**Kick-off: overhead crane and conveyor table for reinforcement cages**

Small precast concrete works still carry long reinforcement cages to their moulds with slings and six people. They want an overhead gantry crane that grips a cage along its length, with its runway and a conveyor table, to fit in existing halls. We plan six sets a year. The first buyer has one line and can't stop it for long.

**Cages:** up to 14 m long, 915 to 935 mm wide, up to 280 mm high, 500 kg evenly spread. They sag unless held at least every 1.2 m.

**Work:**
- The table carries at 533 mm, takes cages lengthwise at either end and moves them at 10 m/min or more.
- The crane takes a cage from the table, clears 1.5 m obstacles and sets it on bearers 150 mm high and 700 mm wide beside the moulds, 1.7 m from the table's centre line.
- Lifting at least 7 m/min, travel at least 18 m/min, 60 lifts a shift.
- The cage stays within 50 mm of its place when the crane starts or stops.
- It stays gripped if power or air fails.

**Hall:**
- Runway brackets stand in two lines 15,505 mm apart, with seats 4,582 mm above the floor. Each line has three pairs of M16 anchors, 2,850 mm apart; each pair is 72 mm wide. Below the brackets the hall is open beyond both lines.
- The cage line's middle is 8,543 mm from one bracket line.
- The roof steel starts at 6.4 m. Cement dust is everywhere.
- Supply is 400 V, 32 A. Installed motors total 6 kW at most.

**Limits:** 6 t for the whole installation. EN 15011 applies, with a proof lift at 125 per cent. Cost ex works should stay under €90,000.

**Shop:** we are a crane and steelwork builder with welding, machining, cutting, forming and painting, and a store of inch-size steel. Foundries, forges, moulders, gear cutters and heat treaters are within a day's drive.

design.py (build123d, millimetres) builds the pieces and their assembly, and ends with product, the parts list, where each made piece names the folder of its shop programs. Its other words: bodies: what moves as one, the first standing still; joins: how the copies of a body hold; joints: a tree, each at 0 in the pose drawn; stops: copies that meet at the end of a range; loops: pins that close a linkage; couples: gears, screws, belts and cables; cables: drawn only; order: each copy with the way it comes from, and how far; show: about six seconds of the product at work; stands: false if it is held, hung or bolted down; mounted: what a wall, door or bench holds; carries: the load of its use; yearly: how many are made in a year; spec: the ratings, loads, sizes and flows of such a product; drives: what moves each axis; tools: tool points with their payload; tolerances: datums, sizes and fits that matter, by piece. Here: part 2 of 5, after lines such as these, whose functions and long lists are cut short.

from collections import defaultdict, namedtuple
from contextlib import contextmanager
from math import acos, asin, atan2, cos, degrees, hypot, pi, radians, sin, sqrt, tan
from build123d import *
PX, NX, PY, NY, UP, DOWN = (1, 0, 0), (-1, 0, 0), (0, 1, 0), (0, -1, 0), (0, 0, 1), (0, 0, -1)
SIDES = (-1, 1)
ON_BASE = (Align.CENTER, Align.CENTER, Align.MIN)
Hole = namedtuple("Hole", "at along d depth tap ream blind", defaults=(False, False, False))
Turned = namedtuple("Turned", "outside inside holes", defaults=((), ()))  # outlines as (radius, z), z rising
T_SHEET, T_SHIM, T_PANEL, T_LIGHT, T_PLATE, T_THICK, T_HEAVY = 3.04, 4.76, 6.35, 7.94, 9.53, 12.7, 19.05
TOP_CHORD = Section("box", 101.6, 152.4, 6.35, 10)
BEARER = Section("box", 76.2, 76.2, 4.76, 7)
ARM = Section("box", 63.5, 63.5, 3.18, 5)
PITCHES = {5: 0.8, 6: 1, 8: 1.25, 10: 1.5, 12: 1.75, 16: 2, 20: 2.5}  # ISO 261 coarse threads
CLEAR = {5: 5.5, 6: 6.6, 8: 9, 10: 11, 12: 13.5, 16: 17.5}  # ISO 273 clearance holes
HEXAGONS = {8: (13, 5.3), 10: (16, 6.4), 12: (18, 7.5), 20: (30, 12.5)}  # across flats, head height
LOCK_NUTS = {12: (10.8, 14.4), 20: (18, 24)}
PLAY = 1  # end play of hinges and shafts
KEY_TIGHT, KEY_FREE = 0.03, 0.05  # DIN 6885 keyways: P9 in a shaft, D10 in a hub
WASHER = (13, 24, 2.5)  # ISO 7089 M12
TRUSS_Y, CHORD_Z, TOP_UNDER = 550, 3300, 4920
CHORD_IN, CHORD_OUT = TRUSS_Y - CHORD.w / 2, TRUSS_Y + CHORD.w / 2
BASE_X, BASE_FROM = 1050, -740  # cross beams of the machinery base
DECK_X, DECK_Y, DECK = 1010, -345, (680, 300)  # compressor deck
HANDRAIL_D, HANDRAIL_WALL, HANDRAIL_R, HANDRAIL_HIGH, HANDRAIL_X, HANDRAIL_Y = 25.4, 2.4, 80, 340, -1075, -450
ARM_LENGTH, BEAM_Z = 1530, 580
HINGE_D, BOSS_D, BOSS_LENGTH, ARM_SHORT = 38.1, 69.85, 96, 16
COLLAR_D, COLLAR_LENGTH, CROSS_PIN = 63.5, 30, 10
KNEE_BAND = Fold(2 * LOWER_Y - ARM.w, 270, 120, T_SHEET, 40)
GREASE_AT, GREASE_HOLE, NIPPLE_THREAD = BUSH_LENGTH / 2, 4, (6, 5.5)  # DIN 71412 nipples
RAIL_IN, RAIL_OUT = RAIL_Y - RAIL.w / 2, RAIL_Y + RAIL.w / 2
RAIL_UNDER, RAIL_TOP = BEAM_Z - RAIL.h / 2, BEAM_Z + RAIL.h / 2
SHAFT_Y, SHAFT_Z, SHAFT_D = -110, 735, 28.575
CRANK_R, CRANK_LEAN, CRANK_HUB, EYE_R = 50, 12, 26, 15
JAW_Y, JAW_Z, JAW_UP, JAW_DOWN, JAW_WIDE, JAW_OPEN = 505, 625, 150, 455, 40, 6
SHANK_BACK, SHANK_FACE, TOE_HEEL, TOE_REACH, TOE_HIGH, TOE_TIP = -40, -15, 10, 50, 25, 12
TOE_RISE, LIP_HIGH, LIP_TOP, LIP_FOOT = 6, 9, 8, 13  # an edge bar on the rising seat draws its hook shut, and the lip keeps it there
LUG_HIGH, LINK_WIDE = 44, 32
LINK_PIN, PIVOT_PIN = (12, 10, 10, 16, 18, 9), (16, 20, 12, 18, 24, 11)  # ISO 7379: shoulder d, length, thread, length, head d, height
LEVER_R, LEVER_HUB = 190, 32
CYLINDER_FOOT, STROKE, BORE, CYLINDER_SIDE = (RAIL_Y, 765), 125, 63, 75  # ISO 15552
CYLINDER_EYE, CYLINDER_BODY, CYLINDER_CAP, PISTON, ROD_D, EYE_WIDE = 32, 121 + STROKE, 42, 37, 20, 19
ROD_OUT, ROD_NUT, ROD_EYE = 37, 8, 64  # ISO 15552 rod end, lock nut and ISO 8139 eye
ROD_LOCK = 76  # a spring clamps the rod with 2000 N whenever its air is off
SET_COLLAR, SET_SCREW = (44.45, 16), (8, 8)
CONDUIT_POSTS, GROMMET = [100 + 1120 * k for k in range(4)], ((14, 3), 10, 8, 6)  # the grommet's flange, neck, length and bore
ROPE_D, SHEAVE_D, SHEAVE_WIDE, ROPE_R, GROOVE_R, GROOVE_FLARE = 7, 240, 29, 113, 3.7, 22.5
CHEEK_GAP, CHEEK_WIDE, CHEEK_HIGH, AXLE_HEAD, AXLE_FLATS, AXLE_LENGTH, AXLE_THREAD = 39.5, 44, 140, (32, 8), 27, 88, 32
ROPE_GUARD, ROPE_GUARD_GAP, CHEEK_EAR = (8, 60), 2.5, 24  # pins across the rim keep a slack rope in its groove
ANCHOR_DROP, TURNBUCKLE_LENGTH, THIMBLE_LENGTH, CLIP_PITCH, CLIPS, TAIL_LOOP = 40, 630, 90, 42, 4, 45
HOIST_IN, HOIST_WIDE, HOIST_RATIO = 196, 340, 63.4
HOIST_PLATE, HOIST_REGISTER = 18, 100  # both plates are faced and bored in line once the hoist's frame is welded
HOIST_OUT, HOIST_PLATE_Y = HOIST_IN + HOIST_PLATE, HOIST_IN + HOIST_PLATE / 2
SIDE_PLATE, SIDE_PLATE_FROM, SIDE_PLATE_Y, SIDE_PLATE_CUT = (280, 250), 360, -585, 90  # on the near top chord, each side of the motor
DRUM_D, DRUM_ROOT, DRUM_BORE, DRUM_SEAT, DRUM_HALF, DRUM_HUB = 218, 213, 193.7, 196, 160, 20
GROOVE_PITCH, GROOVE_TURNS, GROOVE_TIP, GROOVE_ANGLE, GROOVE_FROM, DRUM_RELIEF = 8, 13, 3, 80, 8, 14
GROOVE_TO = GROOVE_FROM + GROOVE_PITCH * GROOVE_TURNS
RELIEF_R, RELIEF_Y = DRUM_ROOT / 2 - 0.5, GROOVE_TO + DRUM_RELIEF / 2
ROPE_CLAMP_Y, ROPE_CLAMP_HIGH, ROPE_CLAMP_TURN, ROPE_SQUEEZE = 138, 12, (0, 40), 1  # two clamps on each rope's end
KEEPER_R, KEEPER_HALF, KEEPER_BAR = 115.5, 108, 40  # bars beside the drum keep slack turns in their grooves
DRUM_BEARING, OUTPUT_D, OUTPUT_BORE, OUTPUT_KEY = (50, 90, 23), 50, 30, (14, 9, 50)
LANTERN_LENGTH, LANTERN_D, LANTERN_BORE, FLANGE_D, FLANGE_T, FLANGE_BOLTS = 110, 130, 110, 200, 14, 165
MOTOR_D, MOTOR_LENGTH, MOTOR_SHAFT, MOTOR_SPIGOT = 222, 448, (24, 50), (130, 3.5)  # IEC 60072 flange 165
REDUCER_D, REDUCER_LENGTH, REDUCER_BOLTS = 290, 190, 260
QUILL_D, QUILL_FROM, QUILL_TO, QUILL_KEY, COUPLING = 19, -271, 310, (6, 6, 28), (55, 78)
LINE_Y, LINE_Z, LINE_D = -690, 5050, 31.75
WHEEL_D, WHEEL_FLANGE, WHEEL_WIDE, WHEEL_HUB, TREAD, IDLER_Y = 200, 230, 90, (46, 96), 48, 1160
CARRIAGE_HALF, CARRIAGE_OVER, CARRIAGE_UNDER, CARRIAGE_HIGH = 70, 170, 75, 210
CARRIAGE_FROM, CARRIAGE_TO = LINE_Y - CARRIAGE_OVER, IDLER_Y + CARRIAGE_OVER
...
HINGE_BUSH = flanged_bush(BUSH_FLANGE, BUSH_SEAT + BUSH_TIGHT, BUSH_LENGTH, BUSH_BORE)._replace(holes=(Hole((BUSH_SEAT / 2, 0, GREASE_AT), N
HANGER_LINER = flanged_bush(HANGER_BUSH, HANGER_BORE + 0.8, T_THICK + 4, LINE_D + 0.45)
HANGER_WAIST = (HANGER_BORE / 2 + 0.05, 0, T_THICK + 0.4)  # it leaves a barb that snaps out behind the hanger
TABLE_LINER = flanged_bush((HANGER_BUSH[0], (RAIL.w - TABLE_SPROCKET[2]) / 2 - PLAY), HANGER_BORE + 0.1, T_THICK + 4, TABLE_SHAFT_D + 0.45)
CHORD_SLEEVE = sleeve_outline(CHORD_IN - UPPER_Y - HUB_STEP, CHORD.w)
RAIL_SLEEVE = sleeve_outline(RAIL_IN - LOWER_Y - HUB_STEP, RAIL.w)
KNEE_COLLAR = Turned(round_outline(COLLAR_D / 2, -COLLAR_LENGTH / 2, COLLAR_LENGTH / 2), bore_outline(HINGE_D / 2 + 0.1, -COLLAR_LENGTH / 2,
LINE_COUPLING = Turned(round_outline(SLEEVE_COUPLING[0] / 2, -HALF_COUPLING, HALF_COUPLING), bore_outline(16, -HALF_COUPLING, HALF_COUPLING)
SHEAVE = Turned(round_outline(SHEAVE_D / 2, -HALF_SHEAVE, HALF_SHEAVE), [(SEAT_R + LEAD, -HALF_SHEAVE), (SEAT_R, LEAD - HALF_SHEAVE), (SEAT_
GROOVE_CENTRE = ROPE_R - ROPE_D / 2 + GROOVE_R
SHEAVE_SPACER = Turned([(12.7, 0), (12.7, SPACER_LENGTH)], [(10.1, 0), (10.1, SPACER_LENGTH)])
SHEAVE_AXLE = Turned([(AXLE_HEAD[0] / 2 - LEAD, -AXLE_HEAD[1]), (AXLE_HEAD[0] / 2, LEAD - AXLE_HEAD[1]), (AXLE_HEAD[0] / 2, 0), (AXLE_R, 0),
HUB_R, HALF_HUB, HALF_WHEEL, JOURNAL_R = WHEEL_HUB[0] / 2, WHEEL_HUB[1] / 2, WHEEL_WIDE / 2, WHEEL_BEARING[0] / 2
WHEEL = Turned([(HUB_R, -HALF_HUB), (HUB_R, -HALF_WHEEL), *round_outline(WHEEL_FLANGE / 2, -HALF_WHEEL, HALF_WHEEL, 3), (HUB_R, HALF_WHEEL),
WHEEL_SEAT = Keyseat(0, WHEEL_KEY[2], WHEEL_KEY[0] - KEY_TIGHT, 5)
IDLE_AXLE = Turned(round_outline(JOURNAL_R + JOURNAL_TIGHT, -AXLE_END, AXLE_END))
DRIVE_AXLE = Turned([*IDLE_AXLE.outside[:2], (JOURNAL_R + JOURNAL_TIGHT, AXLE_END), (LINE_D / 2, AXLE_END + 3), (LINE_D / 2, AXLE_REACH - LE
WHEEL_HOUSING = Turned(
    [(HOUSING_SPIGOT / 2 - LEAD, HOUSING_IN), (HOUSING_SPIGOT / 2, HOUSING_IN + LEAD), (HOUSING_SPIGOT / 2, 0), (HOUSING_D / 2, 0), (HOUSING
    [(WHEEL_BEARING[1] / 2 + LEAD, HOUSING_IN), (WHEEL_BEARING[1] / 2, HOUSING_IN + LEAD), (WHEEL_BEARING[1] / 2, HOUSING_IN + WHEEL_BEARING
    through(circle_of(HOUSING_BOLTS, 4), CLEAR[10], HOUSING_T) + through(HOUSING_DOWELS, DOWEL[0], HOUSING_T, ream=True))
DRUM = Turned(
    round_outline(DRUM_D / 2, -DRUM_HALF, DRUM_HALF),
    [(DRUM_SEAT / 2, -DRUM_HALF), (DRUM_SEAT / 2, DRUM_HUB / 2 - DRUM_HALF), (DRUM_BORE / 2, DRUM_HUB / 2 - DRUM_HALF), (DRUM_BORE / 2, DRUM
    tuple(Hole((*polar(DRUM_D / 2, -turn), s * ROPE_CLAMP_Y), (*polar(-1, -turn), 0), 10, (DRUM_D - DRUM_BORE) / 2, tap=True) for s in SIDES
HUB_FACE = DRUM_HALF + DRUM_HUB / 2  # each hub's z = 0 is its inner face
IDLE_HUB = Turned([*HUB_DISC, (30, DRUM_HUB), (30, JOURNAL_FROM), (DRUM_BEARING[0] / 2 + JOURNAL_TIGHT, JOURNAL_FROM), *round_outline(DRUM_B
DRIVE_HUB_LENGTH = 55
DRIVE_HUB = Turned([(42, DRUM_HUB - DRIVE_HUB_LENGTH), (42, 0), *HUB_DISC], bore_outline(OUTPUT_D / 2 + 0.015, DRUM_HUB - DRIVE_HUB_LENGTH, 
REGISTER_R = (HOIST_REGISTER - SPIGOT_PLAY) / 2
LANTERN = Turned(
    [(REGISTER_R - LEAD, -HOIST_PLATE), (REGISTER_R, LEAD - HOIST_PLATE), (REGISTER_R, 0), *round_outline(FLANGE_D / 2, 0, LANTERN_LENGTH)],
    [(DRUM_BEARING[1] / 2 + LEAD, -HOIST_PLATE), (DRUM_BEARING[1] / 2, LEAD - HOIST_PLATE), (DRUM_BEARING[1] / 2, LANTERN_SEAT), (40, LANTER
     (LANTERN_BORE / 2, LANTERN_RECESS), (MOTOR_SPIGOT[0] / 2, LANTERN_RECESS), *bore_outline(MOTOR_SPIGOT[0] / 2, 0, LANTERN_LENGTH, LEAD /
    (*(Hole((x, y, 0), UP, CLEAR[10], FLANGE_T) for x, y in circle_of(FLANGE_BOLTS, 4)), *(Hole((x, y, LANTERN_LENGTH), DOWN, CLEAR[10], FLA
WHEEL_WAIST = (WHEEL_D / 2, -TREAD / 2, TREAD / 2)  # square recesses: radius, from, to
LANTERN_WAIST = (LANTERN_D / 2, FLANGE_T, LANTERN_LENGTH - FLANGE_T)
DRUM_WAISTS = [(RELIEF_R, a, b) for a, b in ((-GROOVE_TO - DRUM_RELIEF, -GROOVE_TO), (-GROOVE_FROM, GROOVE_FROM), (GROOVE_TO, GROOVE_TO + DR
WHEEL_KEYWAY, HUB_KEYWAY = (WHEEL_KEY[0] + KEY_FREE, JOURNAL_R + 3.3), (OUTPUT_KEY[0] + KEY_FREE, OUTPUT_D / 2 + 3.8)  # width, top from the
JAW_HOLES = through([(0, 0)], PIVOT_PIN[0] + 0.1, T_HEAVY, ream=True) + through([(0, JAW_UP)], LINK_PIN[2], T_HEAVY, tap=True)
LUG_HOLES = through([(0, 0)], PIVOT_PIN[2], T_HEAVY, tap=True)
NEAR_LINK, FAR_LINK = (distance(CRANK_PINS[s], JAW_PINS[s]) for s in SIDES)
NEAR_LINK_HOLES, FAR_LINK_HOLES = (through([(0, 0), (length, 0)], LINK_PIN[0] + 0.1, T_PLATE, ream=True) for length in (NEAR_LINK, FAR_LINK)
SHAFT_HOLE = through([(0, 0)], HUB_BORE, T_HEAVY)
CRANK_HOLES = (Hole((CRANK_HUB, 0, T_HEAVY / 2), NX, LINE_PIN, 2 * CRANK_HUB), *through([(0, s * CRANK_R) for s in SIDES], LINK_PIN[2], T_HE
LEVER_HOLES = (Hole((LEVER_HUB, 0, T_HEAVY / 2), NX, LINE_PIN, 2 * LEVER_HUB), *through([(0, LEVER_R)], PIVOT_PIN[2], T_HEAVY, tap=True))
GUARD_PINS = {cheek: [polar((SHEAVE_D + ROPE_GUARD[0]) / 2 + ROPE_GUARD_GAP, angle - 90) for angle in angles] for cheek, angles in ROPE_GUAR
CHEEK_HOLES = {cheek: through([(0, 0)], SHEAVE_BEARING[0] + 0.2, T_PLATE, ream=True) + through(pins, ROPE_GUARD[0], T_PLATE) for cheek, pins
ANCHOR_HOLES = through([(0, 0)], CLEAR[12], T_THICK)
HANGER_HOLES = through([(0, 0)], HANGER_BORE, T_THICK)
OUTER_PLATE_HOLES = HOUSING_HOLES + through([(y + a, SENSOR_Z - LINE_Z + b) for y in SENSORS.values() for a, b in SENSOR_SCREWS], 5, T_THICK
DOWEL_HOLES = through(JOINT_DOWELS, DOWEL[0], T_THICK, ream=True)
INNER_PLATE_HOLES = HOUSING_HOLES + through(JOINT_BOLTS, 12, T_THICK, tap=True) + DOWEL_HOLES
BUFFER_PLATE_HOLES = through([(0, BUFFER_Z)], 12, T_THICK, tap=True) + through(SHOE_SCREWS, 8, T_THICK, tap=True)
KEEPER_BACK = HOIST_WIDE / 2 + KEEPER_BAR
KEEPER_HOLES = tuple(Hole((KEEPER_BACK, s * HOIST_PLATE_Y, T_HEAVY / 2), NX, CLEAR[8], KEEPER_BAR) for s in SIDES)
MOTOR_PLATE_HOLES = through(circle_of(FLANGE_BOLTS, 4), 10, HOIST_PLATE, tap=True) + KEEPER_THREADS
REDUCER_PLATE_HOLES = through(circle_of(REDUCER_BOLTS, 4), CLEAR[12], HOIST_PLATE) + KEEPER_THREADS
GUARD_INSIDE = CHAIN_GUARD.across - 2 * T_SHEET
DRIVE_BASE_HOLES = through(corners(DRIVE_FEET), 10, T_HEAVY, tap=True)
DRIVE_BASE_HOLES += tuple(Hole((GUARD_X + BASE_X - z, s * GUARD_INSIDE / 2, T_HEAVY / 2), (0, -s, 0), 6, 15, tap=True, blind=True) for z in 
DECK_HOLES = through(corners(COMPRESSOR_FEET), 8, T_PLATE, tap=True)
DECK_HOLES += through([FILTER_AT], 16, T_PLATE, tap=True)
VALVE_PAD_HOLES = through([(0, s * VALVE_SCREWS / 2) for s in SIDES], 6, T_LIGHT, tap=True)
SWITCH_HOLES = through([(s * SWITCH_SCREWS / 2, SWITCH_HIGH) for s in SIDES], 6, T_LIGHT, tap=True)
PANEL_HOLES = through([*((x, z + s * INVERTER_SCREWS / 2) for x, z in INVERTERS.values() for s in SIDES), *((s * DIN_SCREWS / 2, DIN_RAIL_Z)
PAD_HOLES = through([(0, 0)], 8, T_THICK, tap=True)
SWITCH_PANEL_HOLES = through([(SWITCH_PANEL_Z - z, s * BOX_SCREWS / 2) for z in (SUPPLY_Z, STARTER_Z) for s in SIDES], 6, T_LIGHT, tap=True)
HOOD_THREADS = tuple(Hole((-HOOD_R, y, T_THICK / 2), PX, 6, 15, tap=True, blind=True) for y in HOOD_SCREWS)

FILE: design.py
HOOD_THREADS += tuple(Hole((x, -UNDER_SHAFT, T_THICK / 2), PY, 6, 15, tap=True, blind=True) for x in TRAY_SCREWS)
WORM_BOX_HOLES = through(circle_of(WORM_BOX[2], 4), CLEAR[8], T_THICK)
JACK_HOLES = through([(0, 0)], 8, T_THICK, tap=True)


# ================================================================ features that the pieces share
def drill(holes):
    """Cuts holes in the part being built. A blind thread has its core drilled three pitches deeper."""
    for hole in holes:
        with Locations(Plane(Vector(hole.at) - Vector(hole.along), z_dir=hole.along)):
            Cylinder(hole.d / 2, hole.depth + (1 if hole.blind else 3), align=ON_BASE, mode=Mode.SUBTRACT)
            if hole.blind:
                Cylinder((hole.d - PITCHES[hole.d]) / 2, hole.depth + 1 + 3 * PITCHES[hole.d], align=ON_BASE, mode=Mode.SUBTRACT)


def cylinder(d, start, end, at=(0, 0, 0), along=UP, mode=Mode.ADD):
    """A round boss or bore in the part being built, between two stations on its axis."""
    with Locations(Plane(Vector(at) + Vector(along) * start, z_dir=along)):
        Cylinder(d / 2, end - start, align=ON_BASE, mode=mode)


def block(x, y, z, mode=Mode.ADD):
    """A box in the part being built, from three (from, to) pairs."""
    with Locations((x[0], y[0], z[0])):
        Box(x[1] - x[0], y[1] - y[0], z[1] - z[0], align=Align.MIN, mode=mode)


def section_sketch(section, plane):
    with BuildSketch(plane) as sketch:
        if section.kind == "round":
            Circle(section.w / 2)
        elif section.kind == "tube":
            Circle(section.w / 2)
            Circle(section.w / 2 - section.wall, mode=Mode.SUBTRACT)
        elif section.kind == "rect":
            Rectangle(section.w, section.h)
        elif section.kind == "channel":  # its back lies on the axis
            Rectangle(section.w, section.h, align=(Align.CENTER, Align.MIN))
            with Locations((0, section.wall)):
                Rectangle(section.w - 2 * section.wall, section.h, align=(Align.CENTER, Align.MIN), mode=Mode.SUBTRACT)
        else:
            RectangleRounded(section.w, section.h, section.r)
            RectangleRounded(section.w - 2 * section.wall, section.h - 2 * section.wall, section.r - section.wall, mode=Mode.SUBTRACT)
    return sketch.sketch


def sawn(cut):
    """A length of stock along x from 0, with its end cuts and holes."""
    over = 2 * cut.section.h
    with BuildPart() as part:
        extrude(section_sketch(cut.section, Plane.YZ.offset(-over)), cut.length + 2 * over)
        split(bisect_by=Plane((0, 0, 0), z_dir=(1, 0, -tan(radians(cut.start)))), keep=Keep.TOP)
        split(bisect_by=Plane((cut.length, 0, 0), z_dir=(1, 0, -tan(radians(cut.end)))), keep=Keep.BOTTOM)
        drill(cut.holes)
    return part.part


def outline_sketch(points):
    with BuildSketch(Plane.XZ) as sketch:
        with BuildLine():
            Polyline(*points, close=True)
        make_face()
    return sketch.sketch


def turned(shape, waists=()):
    """A round piece about z, with its square recesses and holes."""
    inside = shape.inside or [(0, shape.outside[0][1]), (0, shape.outside[-1][1])]
    with BuildPart() as part:
        revolve(outline_sketch([*shape.outside, *inside[::-1]]), Axis.Z)
        for r, start, end in waists:
            revolve(outline_sketch([(r, start), (r + 60, start), (r + 60, end), (r, end)]), Axis.Z, mode=Mode.SUBTRACT)
        drill(shape.holes)
    return part.part


def plate(sketch, thickness, holes=()):
    with BuildPart() as part:
        extrude(sketch.sketch, thickness, dir=UP)
        drill(holes)
    return part.part


def rectangular_plate(size, thickness, holes=(), corner=6):
    with BuildSketch() as sketch:
        RectangleRounded(*size, corner)
    return plate(sketch, thickness, holes)


def tube_cap(section):
    """It leaves a ledge for its seam, and has a vent."""
    return rectangular_plate((section.w - 4, section.h - 4), T_SHEET, through([(0, 0)], 5, T_SHEET), section.r - 1)


def lug(width, height, thickness, holes):
    """A round-ended plate with its eye at the origin and its welded foot at y = -height."""
    with BuildSketch() as sketch:
        Circle(width / 2)
        Rectangle(width, height, align=(Align.CENTER, Align.MAX))
    return plate(sketch, thickness, holes)


def folded(fold):
    """A U of sheet: the back's outer face lies on z = 0, the legs rise, and the bends run along y."""
    t = fold.thickness
    with BuildPart() as part:
        with BuildSketch(Plane.XZ):
            with Locations((0, fold.legs)):
                RectangleRounded(fold.across, 2 * fold.legs, fold.radius + t)
                RectangleRounded(fold.across - 2 * t, 2 * (fold.legs - t), fold.radius, mode=Mode.SUBTRACT)
                Rectangle(2 * fold.across, 2 * fold.legs, align=(Align.CENTER, Align.MIN), mode=Mode.SUBTRACT)
        extrude(amount=fold.length / 2, both=True)
        drill(through(fold.back_holes, CLEAR[6], t))
        drill(Hole((fold.across / 2, y, z), NX, CLEAR[6], fold.across) for z, y in fold.leg_holes)
    return part.part


def keyseat_sketch(seat, plane):
    with BuildSketch(plane) as sketch:
        with Locations((seat.middle, 0)):
            SlotOverall(seat.length, seat.width)
    return sketch.sketch


def keyed_axle(shape):
    with BuildPart() as part:
        add(turned(shape))
        extrude(keyseat_sketch(WHEEL_SEAT, Plane((JOURNAL_R - WHEEL_SEAT.depth, 0, 0), x_dir=UP, z_dir=PX)), 2 * WHEEL_SEAT.depth, mode=Mode.SUBTRACT)
    return part.part


def keyway(size, start, end):
    """A broached keyway toward +x in the part being built."""
    block((0, size[1]), (-size[0] / 2, size[0] / 2), (start, end), Mode.SUBTRACT)


# ================================================================ bridge
def make_near_bottom_chord():
    return sawn(NEAR_CHORD)


def make_far_bottom_chord():
    return sawn(FAR_CHORD)


def make_middle_bottom_chord():
    return sawn(MIDDLE_CHORD)


def make_inner_bottom_chord():
    return sawn(INNER_CHORD)


def make_long_top_chord():
    return sawn(TOP_CHORD_LONG)


def make_short_top_chord():
    return sawn(TOP_CHORD_SHORT)


def make_near_end_strut():
    return sawn(NEAR_END_STRUT)


def make_far_end_strut():
    return sawn(FAR_END_STRUT)


def make_truss_post():
    return sawn(TRUSS_POST)


def make_long_diagonal():
    return sawn(LONG_DIAGONAL)


def make_short_diagonal():
    return sawn(SHORT_DIAGONAL)


def make_cross_brace():
    return sawn(CROSS_BRACE)


def make_half_brace():
    return sawn(HALF_BRACE)


def make_cross_tie():
    return sawn(CROSS_TIE)


def make_strut_tie():
    return sawn(STRUT_TIE)


def make_ladder_tie():
    return sawn(LADDER_TIE)


def make_cross_bearer():
    return sawn(CROSS_BEARER)


def make_cabinet_pad():
    return rectangular_plate((PAD, PAD), T_THICK, PAD_HOLES, 3)


def make_earth_pad():
    return rectangular_plate((PAD, PAD - 10), T_THICK, PAD_HOLES, 3)


def make_base_beam():
    return sawn(BASE_BEAM)


def make_short_base_beam():
    return sawn(SHORT_BASE_BEAM)


def make_bearer_cap():
    return tube_cap(BEARER)


def make_base_beam_cap():
    return tube_cap(TOP_CHORD)


def make_cable_bracket():
    return sawn(CABLE_BRACKET)


def make_ladder_stile():
    return sawn(LADDER_STILE)


def make_ladder_rung():
    return sawn(LADDER_RUNG)


def make_grab_rail():
    with BuildPart() as part:
        with BuildLine(Plane.XZ):
            FilletPolyline((0, 0), (0, HANDRAIL_HIGH), (HANDRAIL_WIDE, HANDRAIL_HIGH), (HANDRAIL_WIDE, -HANDRAIL_STEP), radius=HANDRAIL_R)
        with BuildSketch():
            Circle(HANDRAIL_D / 2)
            Circle(HANDRAIL_D / 2 - HANDRAIL_WALL, mode=Mode.SUBTRACT)
        sweep()
    return part.part


def make_joint_plate():
    with BuildSketch() as sketch:
        with Locations((0, TOP_UNDER - LINE_Z - 12)):
            RectangleRounded(2 * CHORD_OUT + 20, LINE_Z - TOP_UNDER + 12 + CARRIAGE_HIGH - CARRIAGE_UNDER, 8, align=(Align.CENTER, Align.MIN))
        with Locations(*JOINT_BOLTS):
            Circle(CLEAR[12] / 2, mode=Mode.SUBTRACT)
    return plate(sketch, T_THICK, DOWEL_HOLES)


def make_compressor_deck():
    return rectangular_plate(DECK, T_PLATE, DECK_HOLES)


def make_anchor_lug():
    return lug(50, ANCHOR_DROP, T_THICK, ANCHOR_HOLES)


def make_switch_bracket():
    with BuildSketch() as sketch:
        Rectangle(90, SWITCH_HIGH + 45, align=(Align.CENTER, Align.MIN))
        fillet(sketch.vertices().group_by(Axis.Y)[-1], 10)
    return plate(sketch, T_LIGHT, SWITCH_HOLES)


def make_mounting_panel():
    with BuildSketch() as sketch:
        RectangleRounded(*PANEL, 6)
        with Locations(*PANEL_SCREWS):
            Circle(PANEL_CLEAR / 2, mode=Mode.SUBTRACT)
    return plate(sketch, T_PANEL, PANEL_HOLES)


# ================================================================ knee linkages
def make_knee_arm():
    with BuildPart() as part:
        add(sawn(KNEE_ARM))
        for x in (-ARM_SHORT, ARM_LENGTH - ARM_SHORT):  # coped to the bosses
            cylinder(BOSS_D, -ARM.w, ARM.w, (x, 0, 0), PY, Mode.SUBTRACT)
    return part.part


def make_pinned_boss():
    return turned(PINNED_BOSS)


def make_knee_boss():
    return turned(KNEE_BOSS)


def make_hinge_bush():
    return turned(HINGE_BUSH)


def make_chord_sleeve():
    return turned(CHORD_SLEEVE)


def make_rail_sleeve():
    return turned(RAIL_SLEEVE)


def make_knee_collar():
    return turned(KNEE_COLLAR)


def make_upper_hinge_shaft():
    return sawn(UPPER_SHAFT)


def make_lower_hinge_shaft():
    return sawn(LOWER_SHAFT)


def make_knee_shaft():
    return sawn(KNEE_SHAFT)


def make_knee_brace():
    return sawn(KNEE_BRACE)


def make_knee_guard_stay():
    return sawn(KNEE_STAY)


def make_knee_guard():
    return folded(KNEE_BAND)


# ================================================================ beam and grippers
def make_end_beam_rail():
    return sawn(END_RAIL)


def make_middle_beam_rail():
    return sawn(MIDDLE_RAIL)


def make_beam_rung():
    return sawn(BEAM_RUNG)


def make_sensor_conduit():
    return sawn(SENSOR_CONDUIT)


def make_conduit_post():
    return sawn(CONDUIT_POST)


def make_bearing_post():
    return sawn(BEARING_POST)


def make_bearing_block():
    return sawn(BEARING_BLOCK)


def make_gripper_shaft_a():
    return sawn(GRIPPER_SHAFTS[0])


def make_gripper_shaft_b():
    return sawn(GRIPPER_SHAFTS[1])


def make_gripper_shaft_c():
    return sawn(GRIPPER_SHAFTS[2])


def make_gripper_shaft_d():
    return sawn(GRIPPER_SHAFTS[3])


def make_hook_lever():
    """Pivot at the origin, link pin above, and a lipped toe that reaches toward +x under the load."""
    half, root, lip = JAW_WIDE / 2, TOE_HIGH - JAW_DOWN, TOE_REACH - LIP_FOOT
    seat = root + (lip - SHANK_FACE) * tan(radians(TOE_RISE))
    top = seat + LIP_HIGH
    with BuildSketch() as sketch:
        with BuildLine():
            Polyline((-half, JAW_UP), (-half, 0), (SHANK_BACK, -JAW_DOWN), (TOE_HEEL, -JAW_DOWN), (TOE_REACH, top - TOE_TIP), (TOE_REACH, top))
            Polyline((TOE_REACH, top), (TOE_REACH - LIP_TOP, top), (lip, seat), (SHANK_FACE, root), (half, -JAW_WIDE), (half, JAW_UP))
            RadiusArc((half, JAW_UP), (-half, JAW_UP), -half)
        make_face()
        fillet(sketch.vertices().filter_by_position(Axis.Y, -JAW_DOWN, root), 8)
        fillet(sketch.vertices().filter_by_position(Axis.X, lip, TOE_REACH), 3)
    return plate(sketch, T_HEAVY, JAW_HOLES)


def make_pivot_lug():
    return lug(LUG_HIGH, JAW_Y - RAIL_OUT, T_HEAVY, LUG_HOLES)


def make_cylinder_lug():
    return lug(LUG_HIGH - 4, CYLINDER_FOOT[1] - RAIL_TOP, T_HEAVY, LUG_HOLES)


def link(length, holes):
    with BuildSketch() as sketch:
        with Locations((length / 2, 0)):
            SlotCenterToCenter(length, LINK_WIDE)
    return plate(sketch, T_PLATE, holes)


def make_short_link():
    return link(NEAR_LINK, NEAR_LINK_HOLES)


def make_long_link():
    return link(FAR_LINK, FAR_LINK_HOLES)


def make_crank():
    with BuildSketch() as sketch:
        SlotCenterToCenter(2 * CRANK_R, 2 * EYE_R, rotation=90)
        RectangleRounded(2 * CRANK_HUB, 2 * CRANK_HUB, 14)
    return plate(sketch, T_HEAVY, SHAFT_HOLE + CRANK_HOLES)


def make_cylinder_lever():
    with BuildSketch() as sketch:
        with Locations((0, LEVER_R / 2)):
            SlotCenterToCenter(LEVER_R, JAW_WIDE, rotation=90)
        RectangleRounded(2 * LEVER_HUB, 2 * LEVER_HUB, 11)
    return plate(sketch, T_HEAVY, SHAFT_HOLE + LEVER_HOLES)


def make_valve_pad():
    return rectangular_plate(VALVE_PAD, T_LIGHT, VALVE_PAD_HOLES)


# ================================================================ sheaves and hoist
def make_sheave():
    lean = radians(GROOVE_FLARE)
    touch = (GROOVE_CENTRE - GROOVE_R * sin(lean), GROOVE_R * cos(lean))
    mouth = (SHEAVE_D / 2 + 1, touch[1] + (SHEAVE_D / 2 + 1 - touch[0]) * tan(lean))
    with BuildPart() as part:
        add(turned(SHEAVE))
        with BuildSketch(Plane.XZ):  # rope groove, 0.53 of the rope's diameter in radius
            with BuildLine():
                ThreePointArc(touch, (GROOVE_CENTRE - GROOVE_R, 0), (touch[0], -touch[1]))
                Polyline((touch[0], -touch[1]), (mouth[0], -mouth[1]), mouth, touch)
            make_face()
        revolve(axis=Axis.Z, mode=Mode.SUBTRACT)
    return part.part


def make_sheave_axle():
    with BuildPart() as part:
        add(turned(SHEAVE_AXLE))
        Box(2 * AXLE_HEAD[0], AXLE_FLATS, 3 * AXLE_LENGTH, mode=Mode.INTERSECT)  # spanner flats
    return part.part


def make_sheave_spacer():
    return turned(SHEAVE_SPACER)


def cheek_plate(ears, holes):
    """The axle's eye lies at the origin, the foot below it; each ear runs from its root to a rope guard."""
    with BuildSketch() as sketch:
        Circle(CHEEK_WIDE / 2)
        Rectangle(CHEEK_WIDE, CHEEK_HIGH, align=(Align.CENTER, Align.MAX))
        for root, pin in ears:
            SlotCenterPoint((Vector(root) + Vector(pin)) / 2, pin, CHEEK_EAR)
    return plate(sketch, T_PLATE, holes)


def make_sheave_cheek():
    return cheek_plate([GUARD_PINS["Sheave cheek"]], CHEEK_HOLES["Sheave cheek"])


def make_deflector_cheek():
    return cheek_plate([((0, 0), pin) for pin in GUARD_PINS["Deflector cheek"]], CHEEK_HOLES["Deflector cheek"])


def make_rope_drum():
    """A right-hand groove above the middle and a left-hand one below it."""
    flank = GROOVE_TIP / 2 + (DRUM_D / 2 + 0.3 - DRUM_ROOT / 2) * tan(radians(GROOVE_ANGLE / 2))
    groove = outline_sketch([(DRUM_ROOT / 2, -GROOVE_TIP / 2), (DRUM_D / 2 + 0.3, -flank), (DRUM_D / 2 + 0.3, flank), (DRUM_ROOT / 2, GROOVE_TIP / 2)])
    turns = {side: Solid.sweep(groove.face(), Edge.make_helix(GROOVE_PITCH, GROOVE_PITCH, DRUM_ROOT / 2, lefthand=side < 0), is_frenet=True) for side in SIDES}
    with BuildPart() as part:
        add(turned(DRUM, DRUM_WAISTS))
        for side, start in ((1, GROOVE_FROM), (-1, -GROOVE_TO)):
            for k in range(GROOVE_TURNS + 1):
                with Locations((0, 0, start + GROOVE_PITCH * (k - 0.5))):
                    add(turns[side], mode=Mode.SUBTRACT)
    return part.part


def make_idle_drum_hub():
    return turned(IDLE_HUB)


def make_driven_drum_hub():
    with BuildPart() as part:
        add(turned(DRIVE_HUB))
        keyway(HUB_KEYWAY, DRUM_HUB - DRIVE_HUB_LENGTH, DRUM_HUB)
    return part.part


def make_motor_lantern():
    return turned(LANTERN, [LANTERN_WAIST])


def make_quill_shaft():
    with BuildPart() as part:
        add(sawn(QUILL_SHAFT))
        for seat in QUILL_SEATS:
            extrude(keyseat_sketch(seat, Plane.XY.offset(QUILL_D / 2)), -seat.depth, mode=Mode.SUBTRACT)
    return part.part


def hoist_plate(holes):
    with BuildSketch() as sketch:
        with Locations((0, -CHEEK_HIGH)):
            Rectangle(HOIST_WIDE, CHEEK_HIGH + REDUCER_D / 2, align=(Align.CENTER, Align.MIN))
        fillet(sketch.vertices().group_by(Axis.Y)[-1], 110)
        Circle(HOIST_REGISTER / 2, mode=Mode.SUBTRACT)
    return plate(sketch, HOIST_PLATE, holes)


def make_rope_keeper():
    """The drum's axis lies along y at the origin."""
    with BuildSketch() as sketch:
        with Locations((HOIST_WIDE / 2, 0)):
            RectangleRounded(KEEPER_BAR, 2 * HOIST_OUT + 20, 3, align=(Align.MIN, Align.CENTER))
        with Locations((KEEPER_R, 0)):
            RectangleRounded(KEEPER_BACK - KEEPER_R - 10, 2 * KEEPER_HALF, 3, align=(Align.MIN, Align.CENTER))
    return plate(sketch, T_HEAVY, KEEPER_HOLES)


def make_hoist_motor_plate():
    return hoist_plate(MOTOR_PLATE_HOLES)


def make_hoist_reducer_plate():
    return hoist_plate(REDUCER_PLATE_HOLES)


def make_hoist_side_plate():
    with BuildSketch() as sketch:
        Rectangle(*SIDE_PLATE, align=Align.MIN)
        chamfer(sketch.vertices().group_by(Axis.Y)[-1].sort_by(Axis.X)[-1], SIDE_PLATE_CUT)
    return plate(sketch, T_LIGHT)


# ================================================================ travel
def carriage_side(holes):
    with BuildSketch() as sketch:
        with Locations((CARRIAGE_FROM, -CARRIAGE_UNDER)):
            Rectangle(CARRIAGE_TO - CARRIAGE_FROM, CARRIAGE_HIGH, align=Align.MIN)
        with Locations((LINE_Y, 0), (IDLER_Y, 0)):
            Circle((HOUSING_SPIGOT + PLAY) / 2, mode=Mode.SUBTRACT)
    return plate(sketch, T_THICK, holes)


def make_carriage_inner_plate():
    return carriage_side(INNER_PLATE_HOLES)


def make_carriage_outer_plate():
    return carriage_side(OUTER_PLATE_HOLES)


def make_carriage_top_plate():
    return rectangular_plate((2 * CARRIAGE_HALF - T_THICK, CARRIAGE_TO - CARRIAGE_FROM), T_LIGHT, corner=2)


def make_carriage_bottom_plate():
    return rectangular_plate((2 * CARRIAGE_HALF - T_THICK, IDLER_Y - LINE_Y - 2 * CARRIAGE_OVER), T_LIGHT, corner=2)


def make_buffer_plate():
    with BuildSketch() as sketch:
        with Locations((0, -CARRIAGE_UNDER)):
            RectangleRounded(2 * CARRIAGE_HALF - T_THICK, CARRIAGE_HIGH, 2, align=(Align.CENTER, Align.MIN))
    return plate(sketch, T_THICK, BUFFER_PLATE_HOLES)

def make_guide_shoe():
    """A wear plate that straddles the rail; the origin lies at the axle's height."""
    notch = SHOE_PLAY - WHEEL_D / 2
    with BuildSketch() as sketch:
        with Locations((0, SHOE_TOP)):
            RectangleRounded(110, SHOE_TOP + WHEEL_D / 2 + SHOE_DOWN, 6, align=(Align.CENTER, Align.MAX))
        with Locations((0, notch)):
            Rectangle(CRANE_RAIL + 2 * SHOE_PLAY, 2 * SHOE_DOWN, align=(Align.CENTER, Align.MAX), mode=Mode.SUBTRACT)
        with Locations(*SHOE_SCREWS):
            Circle(CLEAR[8] / 2, mode=Mode.SUBTRACT)
    return plate(sketch, T_PLATE)


def make_travel_wheel():
    with BuildPart() as part:
        add(turned(WHEEL, [WHEEL_WAIST]))
        keyway(WHEEL_KEYWAY, -HALF_HUB, HALF_HUB)
    return part.part


def make_driven_axle():
    return keyed_axle(DRIVE_AXLE)


def make_idle_axle():
    return keyed_axle(IDLE_AXLE)


def make_wheel_bearing_housing():
    return turned(WHEEL_HOUSING)


def make_line_shaft():
    return sawn(LINE_SHAFT)


def make_driven_line_shaft():
    return sawn(DRIVEN_LINE_SHAFT)


def make_sleeve_coupling():
    return turned(LINE_COUPLING)


def make_shaft_bush():
    return turned(HANGER_LINER, [HANGER_WAIST])


def make_shaft_hanger():
    return lug(2 * HANGER_R, -LINE_Y - CHORD_OUT, T_THICK, HANGER_HOLES)


def make_travel_drive_base():
    with BuildSketch() as sketch:
        with Locations((DRIVE_BASE[0], 0)):
            RectangleRounded(DRIVE_BASE[1] - DRIVE_BASE[0], GUARD_INSIDE, 2, align=(Align.MIN, Align.CENTER))
    return plate(sketch, T_HEAVY, DRIVE_BASE_HOLES)


def make_drive_shim():
    return rectangular_plate(DRIVE_FOOT[:2], T_SHIM, through(corners(DRIVE_FEET), CLEAR[10], T_SHIM), 3)


def make_chain_guard():
    return folded(CHAIN_GUARD)


def make_runway_flange():
    return sawn(RUNWAY_FLAT)


def make_runway_top_flange():
    return sawn(RUNWAY_TOP_FLAT)


def make_runway_web():
    return sawn(RUNWAY_UPRIGHT)


def make_runway_rail():
    return sawn(RUNWAY_RAIL)


def make_runway_stop():
    return sawn(RUNWAY_STOP)


def make_limit_flag():
    return sawn(LIMIT_FLAG)


def make_switch_post():
    return sawn(SWITCH_POST)


def make_switch_panel():
    return rectangular_plate(SWITCH_PANEL, T_LIGHT, SWITCH_PANEL_HOLES)


def make_towing_arm():
    """The origin lies between its screws; its foot laps the joint plate."""
    return lug(TOWING_WIDE, TOP_UNDER + TOWING_WIDE - RUNWAY_Z + COLLECTOR_DOWN, T_PLATE, through([(side * TOWING_SCREWS / 2, 0) for side in SIDES], CLEAR[8], T_PLATE))


# ================================================================ chain table
def make_table_rail():
    return sawn(TABLE_RAIL)


def make_table_tie():
    return sawn(TABLE_CROSS)


def make_front_table_leg():
    return sawn(FRONT_LEG)


def make_rear_table_leg():
    return sawn(REAR_LEG)


def make_chain_guide():
    return sawn(CHAIN_GUIDE)


def make_middle_chain_track():
    return sawn(MIDDLE_TRACK)


def make_end_chain_track():
    return sawn(END_TRACK)


def make_table_idler_shaft():
    return sawn(IDLER_SHAFT)


def make_table_drive_shaft():
    return sawn(DRIVE_SHAFT)


def make_table_cover():
    return rectangular_plate((COVER_LENGTH, TABLE_GAUGE - CHAIN_WIDE - 2 * CHAIN_GAP), T_SHIM)


def make_table_bush():
    return turned(TABLE_LINER)


def make_foot_plate():
    with BuildSketch() as sketch:
        RectangleRounded(FOOT, FOOT, 6)
        with Locations(*corners((FOOT - 34, FOOT - 34))[::3]):  # floor anchors
            Circle(CLEAR[12] / 2, mode=Mode.SUBTRACT)
    return plate(sketch, T_PLATE)


def make_leg_cap():
    return tube_cap(BEARER)


def sprocket_plate_sketch(reach):
    """As deep as the rail that it lies on; it closes the hood's side."""
    with BuildSketch() as sketch:
        with Locations((-HOOD_R, -UNDER_SHAFT)):
            RectangleRounded(HOOD_R + reach, CHANNEL.w, HOOD_BEND + 1, align=Align.MIN)
    return sketch.sketch


def make_table_end_plate():
    with BuildSketch() as sketch:
        add(sprocket_plate_sketch(HOOD_REACH))
    return plate(sketch, T_THICK, HANGER_HOLES + WORM_BOX_HOLES + HOOD_THREADS)


def make_take_up_plate():
    with BuildSketch() as sketch:
        add(sprocket_plate_sketch(TAKE_UP_AT + TAKE_UP_TAIL))
        with Locations(*((TAKE_UP_AT + sum(TAKE_UP_SLOT) / 2, s * TAKE_UP_BOLTS / 2) for s in SIDES)):
            SlotCenterToCenter(TAKE_UP_SLOT[1] - TAKE_UP_SLOT[0], CLEAR[12], mode=Mode.SUBTRACT)
    return plate(sketch, T_THICK, HANGER_HOLES + HOOD_THREADS)


def make_take_up_block():
    return sawn(TAKE_UP_BLOCK)


def make_jack_lug():
    with BuildSketch() as sketch:
        with Locations((0, -JACK_HIGH)):
            RectangleRounded(PAD, 3 * JACK_HIGH, 2, align=(Align.CENTER, Align.MIN))
    return plate(sketch, T_THICK, JACK_HOLES)


def make_sprocket_hood():
    """Its back lies on z = 0, with x up from the shaft; the top has a slot for each chain."""
    with BuildPart() as part:
        with BuildSketch(Plane.XZ):
            for inset, mode in ((0, Mode.ADD), (T_SHEET, Mode.SUBTRACT)):
                with Locations((OVER_SHAFT + T_SHEET - inset, inset)):
                    RectangleRounded(2 * CHANNEL.w, 2 * HOOD_REACH, HOOD_BEND + T_SHEET - inset, align=(Align.MAX, Align.MIN), mode=mode)
            with Locations((-UNDER_SHAFT, 0)):
                Rectangle(2 * CHANNEL.w, T_SHEET + HOOD_R + HOOD_REACH, align=Align.MIN, mode=Mode.INTERSECT)
        extrude(amount=HOOD_WIDE / 2, both=True)
        with Locations(*((OVER_SHAFT, side * TABLE_GAUGE / 2, HOOD_SLOT_FROM) for side in SIDES)):
            Box(4 * T_SHEET, CHAIN_WIDE + 2 * CHAIN_GAP, 2 * HOOD_REACH, align=ON_BASE, mode=Mode.SUBTRACT)
        drill(through(HOOD_HOLES, CLEAR[6], T_SHEET))
    return part.part


def make_hood_tray():
    with BuildSketch() as sketch:
        with Locations((-HOOD_R, 0)):
            RectangleRounded(HOOD_R + HOOD_REACH, HOOD_WIDE, 3, align=(Align.MIN, Align.CENTER))
    return plate(sketch, T_SHEET, through(TRAY_HOLES, CLEAR[6], T_SHEET))


def make_hood_wall():
    """It stands on the rails' lower flanges, with a notch for each returning chain."""
    notch = (CHANNEL.h / 2 - CHANNEL.wall + TABLE_GUIDE.w / 2 + PLAY, TABLE_GUIDE.h + CHAIN_HIGH + 2 * CHAIN_GAP)
    with BuildSketch() as sketch:
        Rectangle(TABLE_INSIDE, CHANNEL.w - 2 * CHANNEL.wall, align=(Align.CENTER, Align.MIN))
        with Locations(*((side * TABLE_INSIDE / 2, 0) for side in SIDES)):
            RectangleRounded(2 * notch[0], 2 * notch[1], 3, mode=Mode.SUBTRACT)
    return plate(sketch, T_SHEET)


# ================================================================ bought parts, to their catalogue sizes
def hexagon_sketch(flats, z=0):
    with BuildSketch(Plane.XY.offset(z)) as sketch:
        RegularPolygon(flats / 2, 6, major_radius=False)
    return sketch.sketch


def make_hex_bolt(d, length):
    with BuildPart() as part:
        extrude(hexagon_sketch(HEXAGONS[d][0]), HEXAGONS[d][1])
        cylinder(d, -length, 0)
    return part.part


def make_cap_screw(d, length):
    with BuildPart() as part:
        cylinder({5: 8.5, 6: 10, 8: 13}[d], 0, d)
        cylinder(d, -length, 0)
        extrude(hexagon_sketch(min(d - 1, 6), d), -d / 2, mode=Mode.SUBTRACT)
    return part.part


def make_set_screw(d, length):
    with BuildPart() as part:
        cylinder(d, -length, 0)
        extrude(hexagon_sketch(d / 2), -d / 2, mode=Mode.SUBTRACT)
    return part.part


def make_lock_nut(d):
    with BuildPart() as part:
        extrude(hexagon_sketch(HEXAGONS[d][0]), LOCK_NUTS[d][0])
        cylinder(0.9 * HEXAGONS[d][0], *LOCK_NUTS[d])
        cylinder(d, 0, LOCK_NUTS[d][1], mode=Mode.SUBTRACT)
    return part.part


def make_shoulder_screw(size):
    """z = 0 is the shoulder's seat; the thread points to -z."""
    d, length, thread, engaged, head, high = size
    with BuildPart() as part:
        cylinder(thread, -engaged, 0)
        cylinder(d, 0, length)
        cylinder(head, length, length + high)
        extrude(hexagon_sketch(d / 2, length + high), -high / 2, mode=Mode.SUBTRACT)
    return part.part


def make_spring_pin(d, length):
    with BuildPart() as part:
        cylinder(d, -length / 2, length / 2)
        cylinder(0.6 * d, -length / 2, length / 2, mode=Mode.SUBTRACT)
    return part.part


def make_dowel():
    return turned(Turned(round_outline(DOWEL[0] / 2, 0, DOWEL[1], DOWEL[0] / 10)))


def make_key(size):
    with BuildPart() as part:
        with BuildSketch():
            SlotOverall(size[2], size[0])
        extrude(amount=size[1])
    return part.part


def make_bearing_ring(size, outer, race=False):
    """With race, the balls are drawn as one ring that runs in the outer ring's groove."""
    bore, outside, width = size
    land, ball = bore + 0.32 * (outside - bore), width / 4
    with BuildPart() as part:
        cylinder(outside if outer else land, 0, width)
        cylinder(land + 0.6 if outer else bore, 0, width, mode=Mode.SUBTRACT)
        chamfer(part.edges().filter_by(GeomType.CIRCLE).group_by(SortBy.RADIUS)[-1 if outer else 0], 0.6)
        if race:
            with Locations((0, 0, width / 2)):
                Torus(land / 2 + ball / 2, ball + 0.1 * outer, mode=Mode.SUBTRACT if outer else Mode.ADD)
    return part.part


def make_grease_nipple():
    with BuildPart() as part:
        cylinder(NIPPLE_THREAD[0], -NIPPLE_THREAD[1], 0)
        extrude(hexagon_sketch(7), 3)
        cylinder(4.5, 3, 6)
        cylinder(6.5, 6, 9.5)
    return part.part


def make_conduit_grommet():
    return turned(flanged_bush(*GROMMET))


def make_washer():
    with BuildPart() as part:
        cylinder(WASHER[1], 0, WASHER[2])
        cylinder(WASHER[0], 0, WASHER[2], mode=Mode.SUBTRACT)
    return part.part


def make_set_collar():
    with BuildPart() as part:
        cylinder(SET_COLLAR[0], 0, SET_COLLAR[1])
        cylinder(SHAFT_D + 0.05, 0, SET_COLLAR[1], mode=Mode.SUBTRACT)
        cylinder(SET_SCREW[0], 0, SET_COLLAR[0], (0, 0, SET_COLLAR[1] / 2), PX, Mode.SUBTRACT)
    return part.part


def make_cylinder_barrel():
    """Along x from the rear eye; the eye's pin lies along z."""
    rear, front, half = CYLINDER_EYE, CYLINDER_EYE + CYLINDER_BODY, CYLINDER_SIDE / 2
    nose = front + ROD_LOCK + 25
    with BuildPart() as part:
        cylinder(32, -EYE_WIDE / 2, EYE_WIDE / 2)
        block((0, rear), (-16, 16), (-EYE_WIDE / 2, EYE_WIDE / 2))
        for x, length, corner in ((rear, CYLINDER_CAP, 8), (front - CYLINDER_CAP, CYLINDER_CAP, 8), (front, ROD_LOCK, 14)):
            with BuildSketch(Plane.YZ.offset(x)):
                RectangleRounded(CYLINDER_SIDE, CYLINDER_SIDE, corner)
            extrude(amount=length)
            cylinder(18, half, half + 14, (x + length / 2, 0, 0), NY)  # flow controls on the caps, quick exhaust on the rod lock
        cylinder(BORE + 5, rear, front, along=PX)
        for y, z in corners((56.5, 56.5)):  # tie rods
            cylinder(9, rear, front, (0, y, z), PX)
        cylinder(45, front, nose, along=PX)
        cylinder(BORE, rear + CYLINDER_CAP, front - CYLINDER_CAP, along=PX, mode=Mode.SUBTRACT)
        cylinder(ROD_D + 0.2, front - CYLINDER_CAP, nose, along=PX, mode=Mode.SUBTRACT)
        cylinder(PIVOT_PIN[0] + 0.1, -EYE_WIDE, EYE_WIDE, mode=Mode.SUBTRACT)
    return part.part


def make_cylinder_rod():
    """Drawn in, in the barrel's coordinates."""
    back, eye = CYLINDER_EYE + CYLINDER_CAP, (CYLINDER_LENGTH, 0, 0)
    with BuildPart() as part:
        cylinder(BORE - 0.2, back, back + PISTON, along=PX)
        cylinder(ROD_D, back, CYLINDER_LENGTH - ROD_EYE, along=PX)
        cylinder(27, CYLINDER_LENGTH - ROD_EYE - ROD_NUT, CYLINDER_LENGTH - 40, along=PX)  # lock nut and shank of the ISO 8139 rod eye
        block((CYLINDER_LENGTH - 40, CYLINDER_LENGTH), (-10, 10), (-EYE_WIDE / 2, EYE_WIDE / 2))
        cylinder(40, -EYE_WIDE / 2, EYE_WIDE / 2, eye)
        cylinder(PIVOT_PIN[0] + 0.1, -EYE_WIDE, EYE_WIDE, eye, mode=Mode.SUBTRACT)
    return part.part


def finned_sketch(d, plane):
    with BuildSketch(plane) as sketch:
        Circle(0.43 * d)
        with PolarLocations(0.44 * d, 20):
            Rectangle(0.1 * d, 0.025 * d)
    return sketch.sketch


def motor_body(d, start, end, at, along):
    """A ribbed frame with the cowl over fan and brake, in the part being built."""
    cowl = start + 0.58 * (end - start)
    extrude(finned_sketch(d, Plane(Vector(at) + Vector(along) * start, z_dir=along)), cowl - start, dir=along)
    cylinder(d, cowl, end, at, along)
    cylinder(0.84 * d, end - 6, end, at, along, Mode.SUBTRACT)  # fan grille


def make_hoist_motor():
    with BuildPart() as part:
        cylinder(MOTOR_SPIGOT[0], -MOTOR_SPIGOT[1], 0)
        cylinder(FLANGE_D, 0, 24)
        motor_body(MOTOR_D, 24, MOTOR_LENGTH, (0, 0, 0), UP)
        block((-55, 55), (80, 150), (70, 190))  # terminal box
        cylinder(MOTOR_SHAFT[0] + 6.4, -MOTOR_SPIGOT[1], 360, mode=Mode.SUBTRACT)
        cylinder(100.6, 60, 220, mode=Mode.SUBTRACT)  # air gap
        drill(Hole((x, y, 0), UP, 10, 20) for x, y in circle_of(FLANGE_BOLTS, 4, 0))
    return part.part


def make_hoist_rotor():
    with BuildPart() as part:
        cylinder(MOTOR_SHAFT[0], -MOTOR_SHAFT[1], 0)
        block((0, 15), (-4, 4), (-45, -8))  # key
        cylinder(MOTOR_SHAFT[0] + 6, 0, 359.7)
        cylinder(100, 60.3, 219.7)
    return part.part


def make_hoist_coupling():
    """z = 0 is the motor shaft's end."""
    motor_side = COUPLING[1] / 2 - 1
    with BuildPart() as part:
        cylinder(COUPLING[0], motor_side - COUPLING[1], motor_side)
        cylinder(MOTOR_SHAFT[0], 0, motor_side, mode=Mode.SUBTRACT)
        keyway((8, 15.3), 0, motor_side)
        gap = HOIST_OUT + LANTERN_LENGTH - MOTOR_SHAFT[1] + QUILL_FROM - 0.5
        cylinder(QUILL_D - 2 * TIGHT, -COUPLING[1], -gap, mode=Mode.SUBTRACT)
        keyway((QUILL_KEY[0] + KEY_FREE, QUILL_D / 2 + 2.8), -COUPLING[1], -gap)
    return part.part


def make_reducer_case():
    with BuildPart() as part:
        cylinder(REDUCER_D, 0, 30)
        cylinder(REDUCER_D - 30, 30, REDUCER_LENGTH)
        fillet(part.edges().group_by(Axis.Z)[-1], 25)
        cylinder(REDUCER_D - 18, 110, 126)  # cover joint with its O-ring
        cylinder(2 * REGISTER_R, -6, 0)
        block((-40, 40), (20, 100), (REDUCER_LENGTH, REDUCER_LENGTH + 90))  # geared limit switch, four cams
        cylinder(OUTPUT_D + 10.4, -6, 50.2, mode=Mode.SUBTRACT)
        cylinder(36.4, 50, 130.2, mode=Mode.SUBTRACT)
        drill(Hole((x, y, 0), UP, 12, 22) for x, y in circle_of(REDUCER_BOLTS, 4))
    return part.part


def make_reducer_output():
    shoulder = HUB_FACE - HOIST_OUT
    with BuildPart() as part:
        cylinder(OUTPUT_D + 10, shoulder, 50)
        cylinder(OUTPUT_D, shoulder - DRIVE_HUB_LENGTH, shoulder)
        block((0, OUTPUT_D / 2 + 3.5), (-OUTPUT_KEY[0] / 2, OUTPUT_KEY[0] / 2), (shoulder - OUTPUT_KEY[2] - 2, shoulder - 2))  # key
        cylinder(OUTPUT_BORE, shoulder - DRIVE_HUB_LENGTH, 50, mode=Mode.SUBTRACT)
    return part.part


def make_reducer_input():
    floor = QUILL_TO - HOIST_OUT + 0.5
    with BuildPart() as part:
        cylinder(36, 50.4, 130)
        cylinder(QUILL_D, 50, floor, mode=Mode.SUBTRACT)
        keyway((QUILL_KEY[0] + KEY_FREE, QUILL_D / 2 + 2.8), 50, floor)
    return part.part


def make_travel_gearmotor():
    """The origin lies on the output's axis, over the middle of the feet."""
    with BuildPart() as part:
        with BuildSketch(Plane.YZ):
            with Locations((0, -DRIVE_HIGH)):
                RectangleRounded(84, DRIVE_HIGH, 4, align=(Align.CENTER, Align.MIN))
            RectangleRounded(130, 150, 40)
        extrude(amount=75, both=True)
        with Locations((0, 0, -DRIVE_HIGH)):
            Box(*DRIVE_FOOT, align=ON_BASE)
        side, length = DRIVE_MOTOR
        extrude(finned_sketch(side, Plane.YZ.offset(-75)), 75 - length)
        with BuildSketch(Plane.YZ.offset(-length)):  # square cover over brake and encoder
            RectangleRounded(side, side, 16)
        extrude(amount=80)
        block((-160, -90), (-40, 40), (50, 95))  # terminal box
        cylinder(30.4, 0, 75, along=PX, mode=Mode.SUBTRACT)
        drill(Hole((x, y, -DRIVE_HIGH), UP, CLEAR[10], DRIVE_FOOT[2]) for x, y in corners(DRIVE_FEET))
    return part.part


def make_travel_output():
    with BuildPart() as part:
        cylinder(30, 0.2, 85, along=PX)
        cylinder(LINE_D, 85, DRIVE_X + BASE_X + 8, along=PX)
        cylinder(CROSS_PIN, -LINE_D, LINE_D, (DRIVE_X + BASE_X - SPROCKET_PIN, 0, 0), mode=Mode.SUBTRACT)
    return part.part


def make_sprocket(size):
    """The teeth lie about z = 0, the pinned hub below."""
    teeth, tip, width = size
    with BuildPart() as part:
        with BuildSketch():
            Circle(tip)
            with PolarLocations(tip - 3, teeth):
                Circle(6.5, mode=Mode.SUBTRACT)
        extrude(amount=width / 2, both=True)
        cylinder(60, -SPROCKET_PIN - 14, 0)
        cylinder(LINE_D + 0.05, -60, width, mode=Mode.SUBTRACT)
        drill([radial_pin(-SPROCKET_PIN, CROSS_PIN, 60)])
    return part.part


def make_chain(centres, sprocket, links=False):
    """A roller chain as a band on the pitch circles of two sprockets, at the origin and along x."""
    r = pitch_radius(sprocket)
    out = r + CHAIN_HIGH / 2
    with BuildPart() as part:
        with BuildSketch():
            with BuildLine():
                steps = round(centres / CHAIN_PITCH) * 2 if links else 1
                Polyline(*((centres * k / steps, out - 3 * (k % 2) * links) for k in range(steps + 1)))
                ThreePointArc((centres, out), (centres + out, 0), (centres, -out))
                Line((centres, -out), (0, -out))
                ThreePointArc((0, -out), (-out, 0), (0, out))
            make_face()
            with Locations((centres / 2, 0)):
                SlotCenterToCenter(centres, 2 * r - CHAIN_HIGH, mode=Mode.SUBTRACT)
        extrude(amount=CHAIN_WIDE / 2, both=True)
        with BuildSketch():  # the side plates straddle the teeth and the track
            with Locations((centres / 2, 0)):
                SlotCenterToCenter(centres, 2 * r - CHAIN_ROLLER)
            with Locations((0, 0), (centres, 0)):
                Circle(sprocket[1])
        extrude(amount=CHAIN_INSIDE / 2, both=True, mode=Mode.SUBTRACT)
    return part.part


def make_table_gearmotor():
    """The flange lies on z = 0, and the motor points to -x."""
    side, depth, bolts = WORM_BOX
    with BuildPart() as part:
        cylinder(WORM_FLANGE_D, 0, WORM_FLANGE)
        with BuildSketch(Plane.XY.offset(WORM_FLANGE)):
            RectangleRounded(side, side, 14)
            with Locations((0, -63)):
                RectangleRounded(side, 90, 14)
        extrude(amount=depth - WORM_FLANGE)
        motor_body(156, side / 2, side / 2 + 260, (0, -63, (depth + WORM_FLANGE) / 2), NX)
        block((-190, -100), (-5, 50), (WORM_FLANGE + 10, depth - 10))  # terminal box
        cylinder(50.4, 0, depth, mode=Mode.SUBTRACT)
        drill(Hole((x, y, 0), UP, 8, 16) for x, y in circle_of(bolts, 4))
    return part.part


def make_table_output():
    with BuildPart() as part:
        cylinder(50, 6, WORM_BOX[1] + 0.2)
        cylinder(60, WORM_BOX[1] + 0.2, WORM_BOX[1] + 30)
        cylinder(TABLE_SHAFT_D + 0.05, 0, WORM_BOX[1] + 30, mode=Mode.SUBTRACT)
        drill([radial_pin(WORM_BOX[1] + 15, CROSS_PIN, 60)])
    return part.part


def make_buffer():
    with BuildPart() as part:
        cylinder(BUFFER[0], 0, BUFFER[1])
        fillet(part.edges().group_by(Axis.Z)[-1], 8)
        cylinder(12, -12, 0)
    return part.part


def make_turnbuckle():
    """Hangs from its jaw's pin, which lies along y at the origin; the eye is at the bottom."""
    with BuildPart() as part:
        cylinder(36, -16, 16, along=PY)
        block((-18, 18), (-16, 16), (-55, 0))
        block((-20, 20), (-7, 7), (-35, 20), Mode.SUBTRACT)
        cylinder(CLEAR[12], -16, 16, along=PY, mode=Mode.SUBTRACT)
        cylinder(20, 55, TURNBUCKLE_LENGTH - 72, along=DOWN)
        cylinder(34, 135, 475, along=DOWN)
        block((-10, 10), (-20, 20), (-440, -170), Mode.SUBTRACT)
        with Locations(Plane((0, 0, 38 - TURNBUCKLE_LENGTH), z_dir=PY)):
            Torus(30, 8)
    return part.part


def make_thimble():
    """Hangs in the turnbuckle's eye, whose bar lies along x at the origin."""
    with BuildPart() as part:
        with BuildSketch(Plane.YZ):
            with BuildLine():
                ThreePointArc((-20, -18), (0, 14), (20, -18))
                Polyline((20, -18), (4, 14 - THIMBLE_LENGTH), (-4, 14 - THIMBLE_LENGTH), (-20, -18))
            make_face()
            with BuildLine():
                ThreePointArc((-15, -17), (0, 9), (15, -17))
                Polyline((15, -17), (0, 26 - THIMBLE_LENGTH), (-15, -17))
            make_face(mode=Mode.SUBTRACT)
        extrude(amount=4, both=True)
    return part.part


def make_rope_clip():
    with BuildPart() as part:
        block((-18, 18), (-12, 12), (-9, 9))
        fillet(part.edges().filter_by(Axis.Y), 6)
        for side in SIDES:
            with BuildSketch(Plane.XZ.offset(12)):
                with Locations((side * 10, 0)):
                    RegularPolygon(7.5, 6)
            extrude(amount=7)
            cylinder(8, 0, 26, (side * 10, 0, 0), NY)
        with BuildSketch(), Locations((0, -ROPE_D / 2)):  # the rope and its tail
            SlotOverall(2 * ROPE_D, ROPE_D, rotation=90)
        extrude(amount=9, both=True, mode=Mode.SUBTRACT)
    return part.part


def make_rope_clamp():
    """Sits on the drum, whose axis lies along y, and presses the rope's end into the relief beside it."""
    rope = RELIEF_Y - ROPE_CLAMP_Y
    with BuildPart() as part:
        block((-20, 20), (rope - 7, 14), (-3, ROPE_CLAMP_HIGH))
        cylinder(DRUM_D, -40, 40, (0, 0, -DRUM_D / 2), PY, Mode.SUBTRACT)
        cylinder(2 * (RELIEF_R + ROPE_D - ROPE_SQUEEZE), rope - 4, rope + 4, (0, 0, -DRUM_D / 2), PY, Mode.SUBTRACT)
        cylinder(CLEAR[10], -3, ROPE_CLAMP_HIGH, mode=Mode.SUBTRACT)
    return part.part


def make_compressor():
    with BuildPart() as part:
        block((-300, 300), (-140, 140), (0, 10))
        with BuildSketch(Plane.YZ.offset(-260)):
            with Locations((0, 5)):
                RectangleRounded(190, 250, 25, align=(Align.CENTER, Align.MIN))
        extrude(amount=250)
        cylinder(150, -10, 40, (0, 0, 125), PX)
        motor_body(200, 40, 440, (0, 0, 125), PX)
        block((60, 240), (-60, 60), (5, 60))
        drill(Hole((x, y, 10), DOWN, CLEAR[8], 10) for x, y in corners(COMPRESSOR_FEET))
    return part.part


def make_filter_regulator():
    with BuildPart() as part:
        cylinder(16, -9, 0)
        cylinder(24, 0, 120)
        block((-30, 30), (-30, 30), (120, 190))
        block((-30 - DUMP_VALVE, -30), (-26, 26), (125, 185))  # dump valve and its coil
        block((-20 - DUMP_VALVE, -40), (-15, 15), (80, 125))
        cylinder(54, 190, 310)
        cylinder(16, 310, 350)
    return part.part


def make_valve_terminal():
    with BuildPart() as part:
        block((-35, 35), (-85, 85), (0, VALVE_BASE))
        for k in range(len(ZONES)):
            block((-35, 35), (-60 + 30.5 * k, -32 + 30.5 * k), (VALVE_BASE, 70))
        drill(through([(0, s * VALVE_SCREWS / 2) for s in SIDES], CLEAR[6], VALVE_BASE))
    return part.part


def make_limit_switch():
    with BuildPart() as part:
        block((-38, 38), (-40, 40), (0, 8))
        block((-21, 21), (-45, 60), (0, 70))
        cylinder(44, 60, 100, (0, 0, 36), PY)
        cylinder(6, -150, 150, (0, 90, 36), PX)  # cross rods
        cylinder(6, -150, 150, (0, 90, 36))
        drill(Hole((s * SWITCH_SCREWS / 2, 0, 8), DOWN, CLEAR[6], 8) for s in SIDES)
    return part.part


def make_limit_sensor():
    """It lies on z = 0, and looks along -y from y = 0."""
    side, length = SENSOR
    with BuildPart() as part:
        block((-side / 2, side / 2), (0, length), (0, side))
        cylinder(22, length, length + 20, (0, 0, side / 2), PY)  # cable gland
        drill(through([(-a, b) for a, b in SENSOR_SCREWS], CLEAR[5], side))
    return part.part
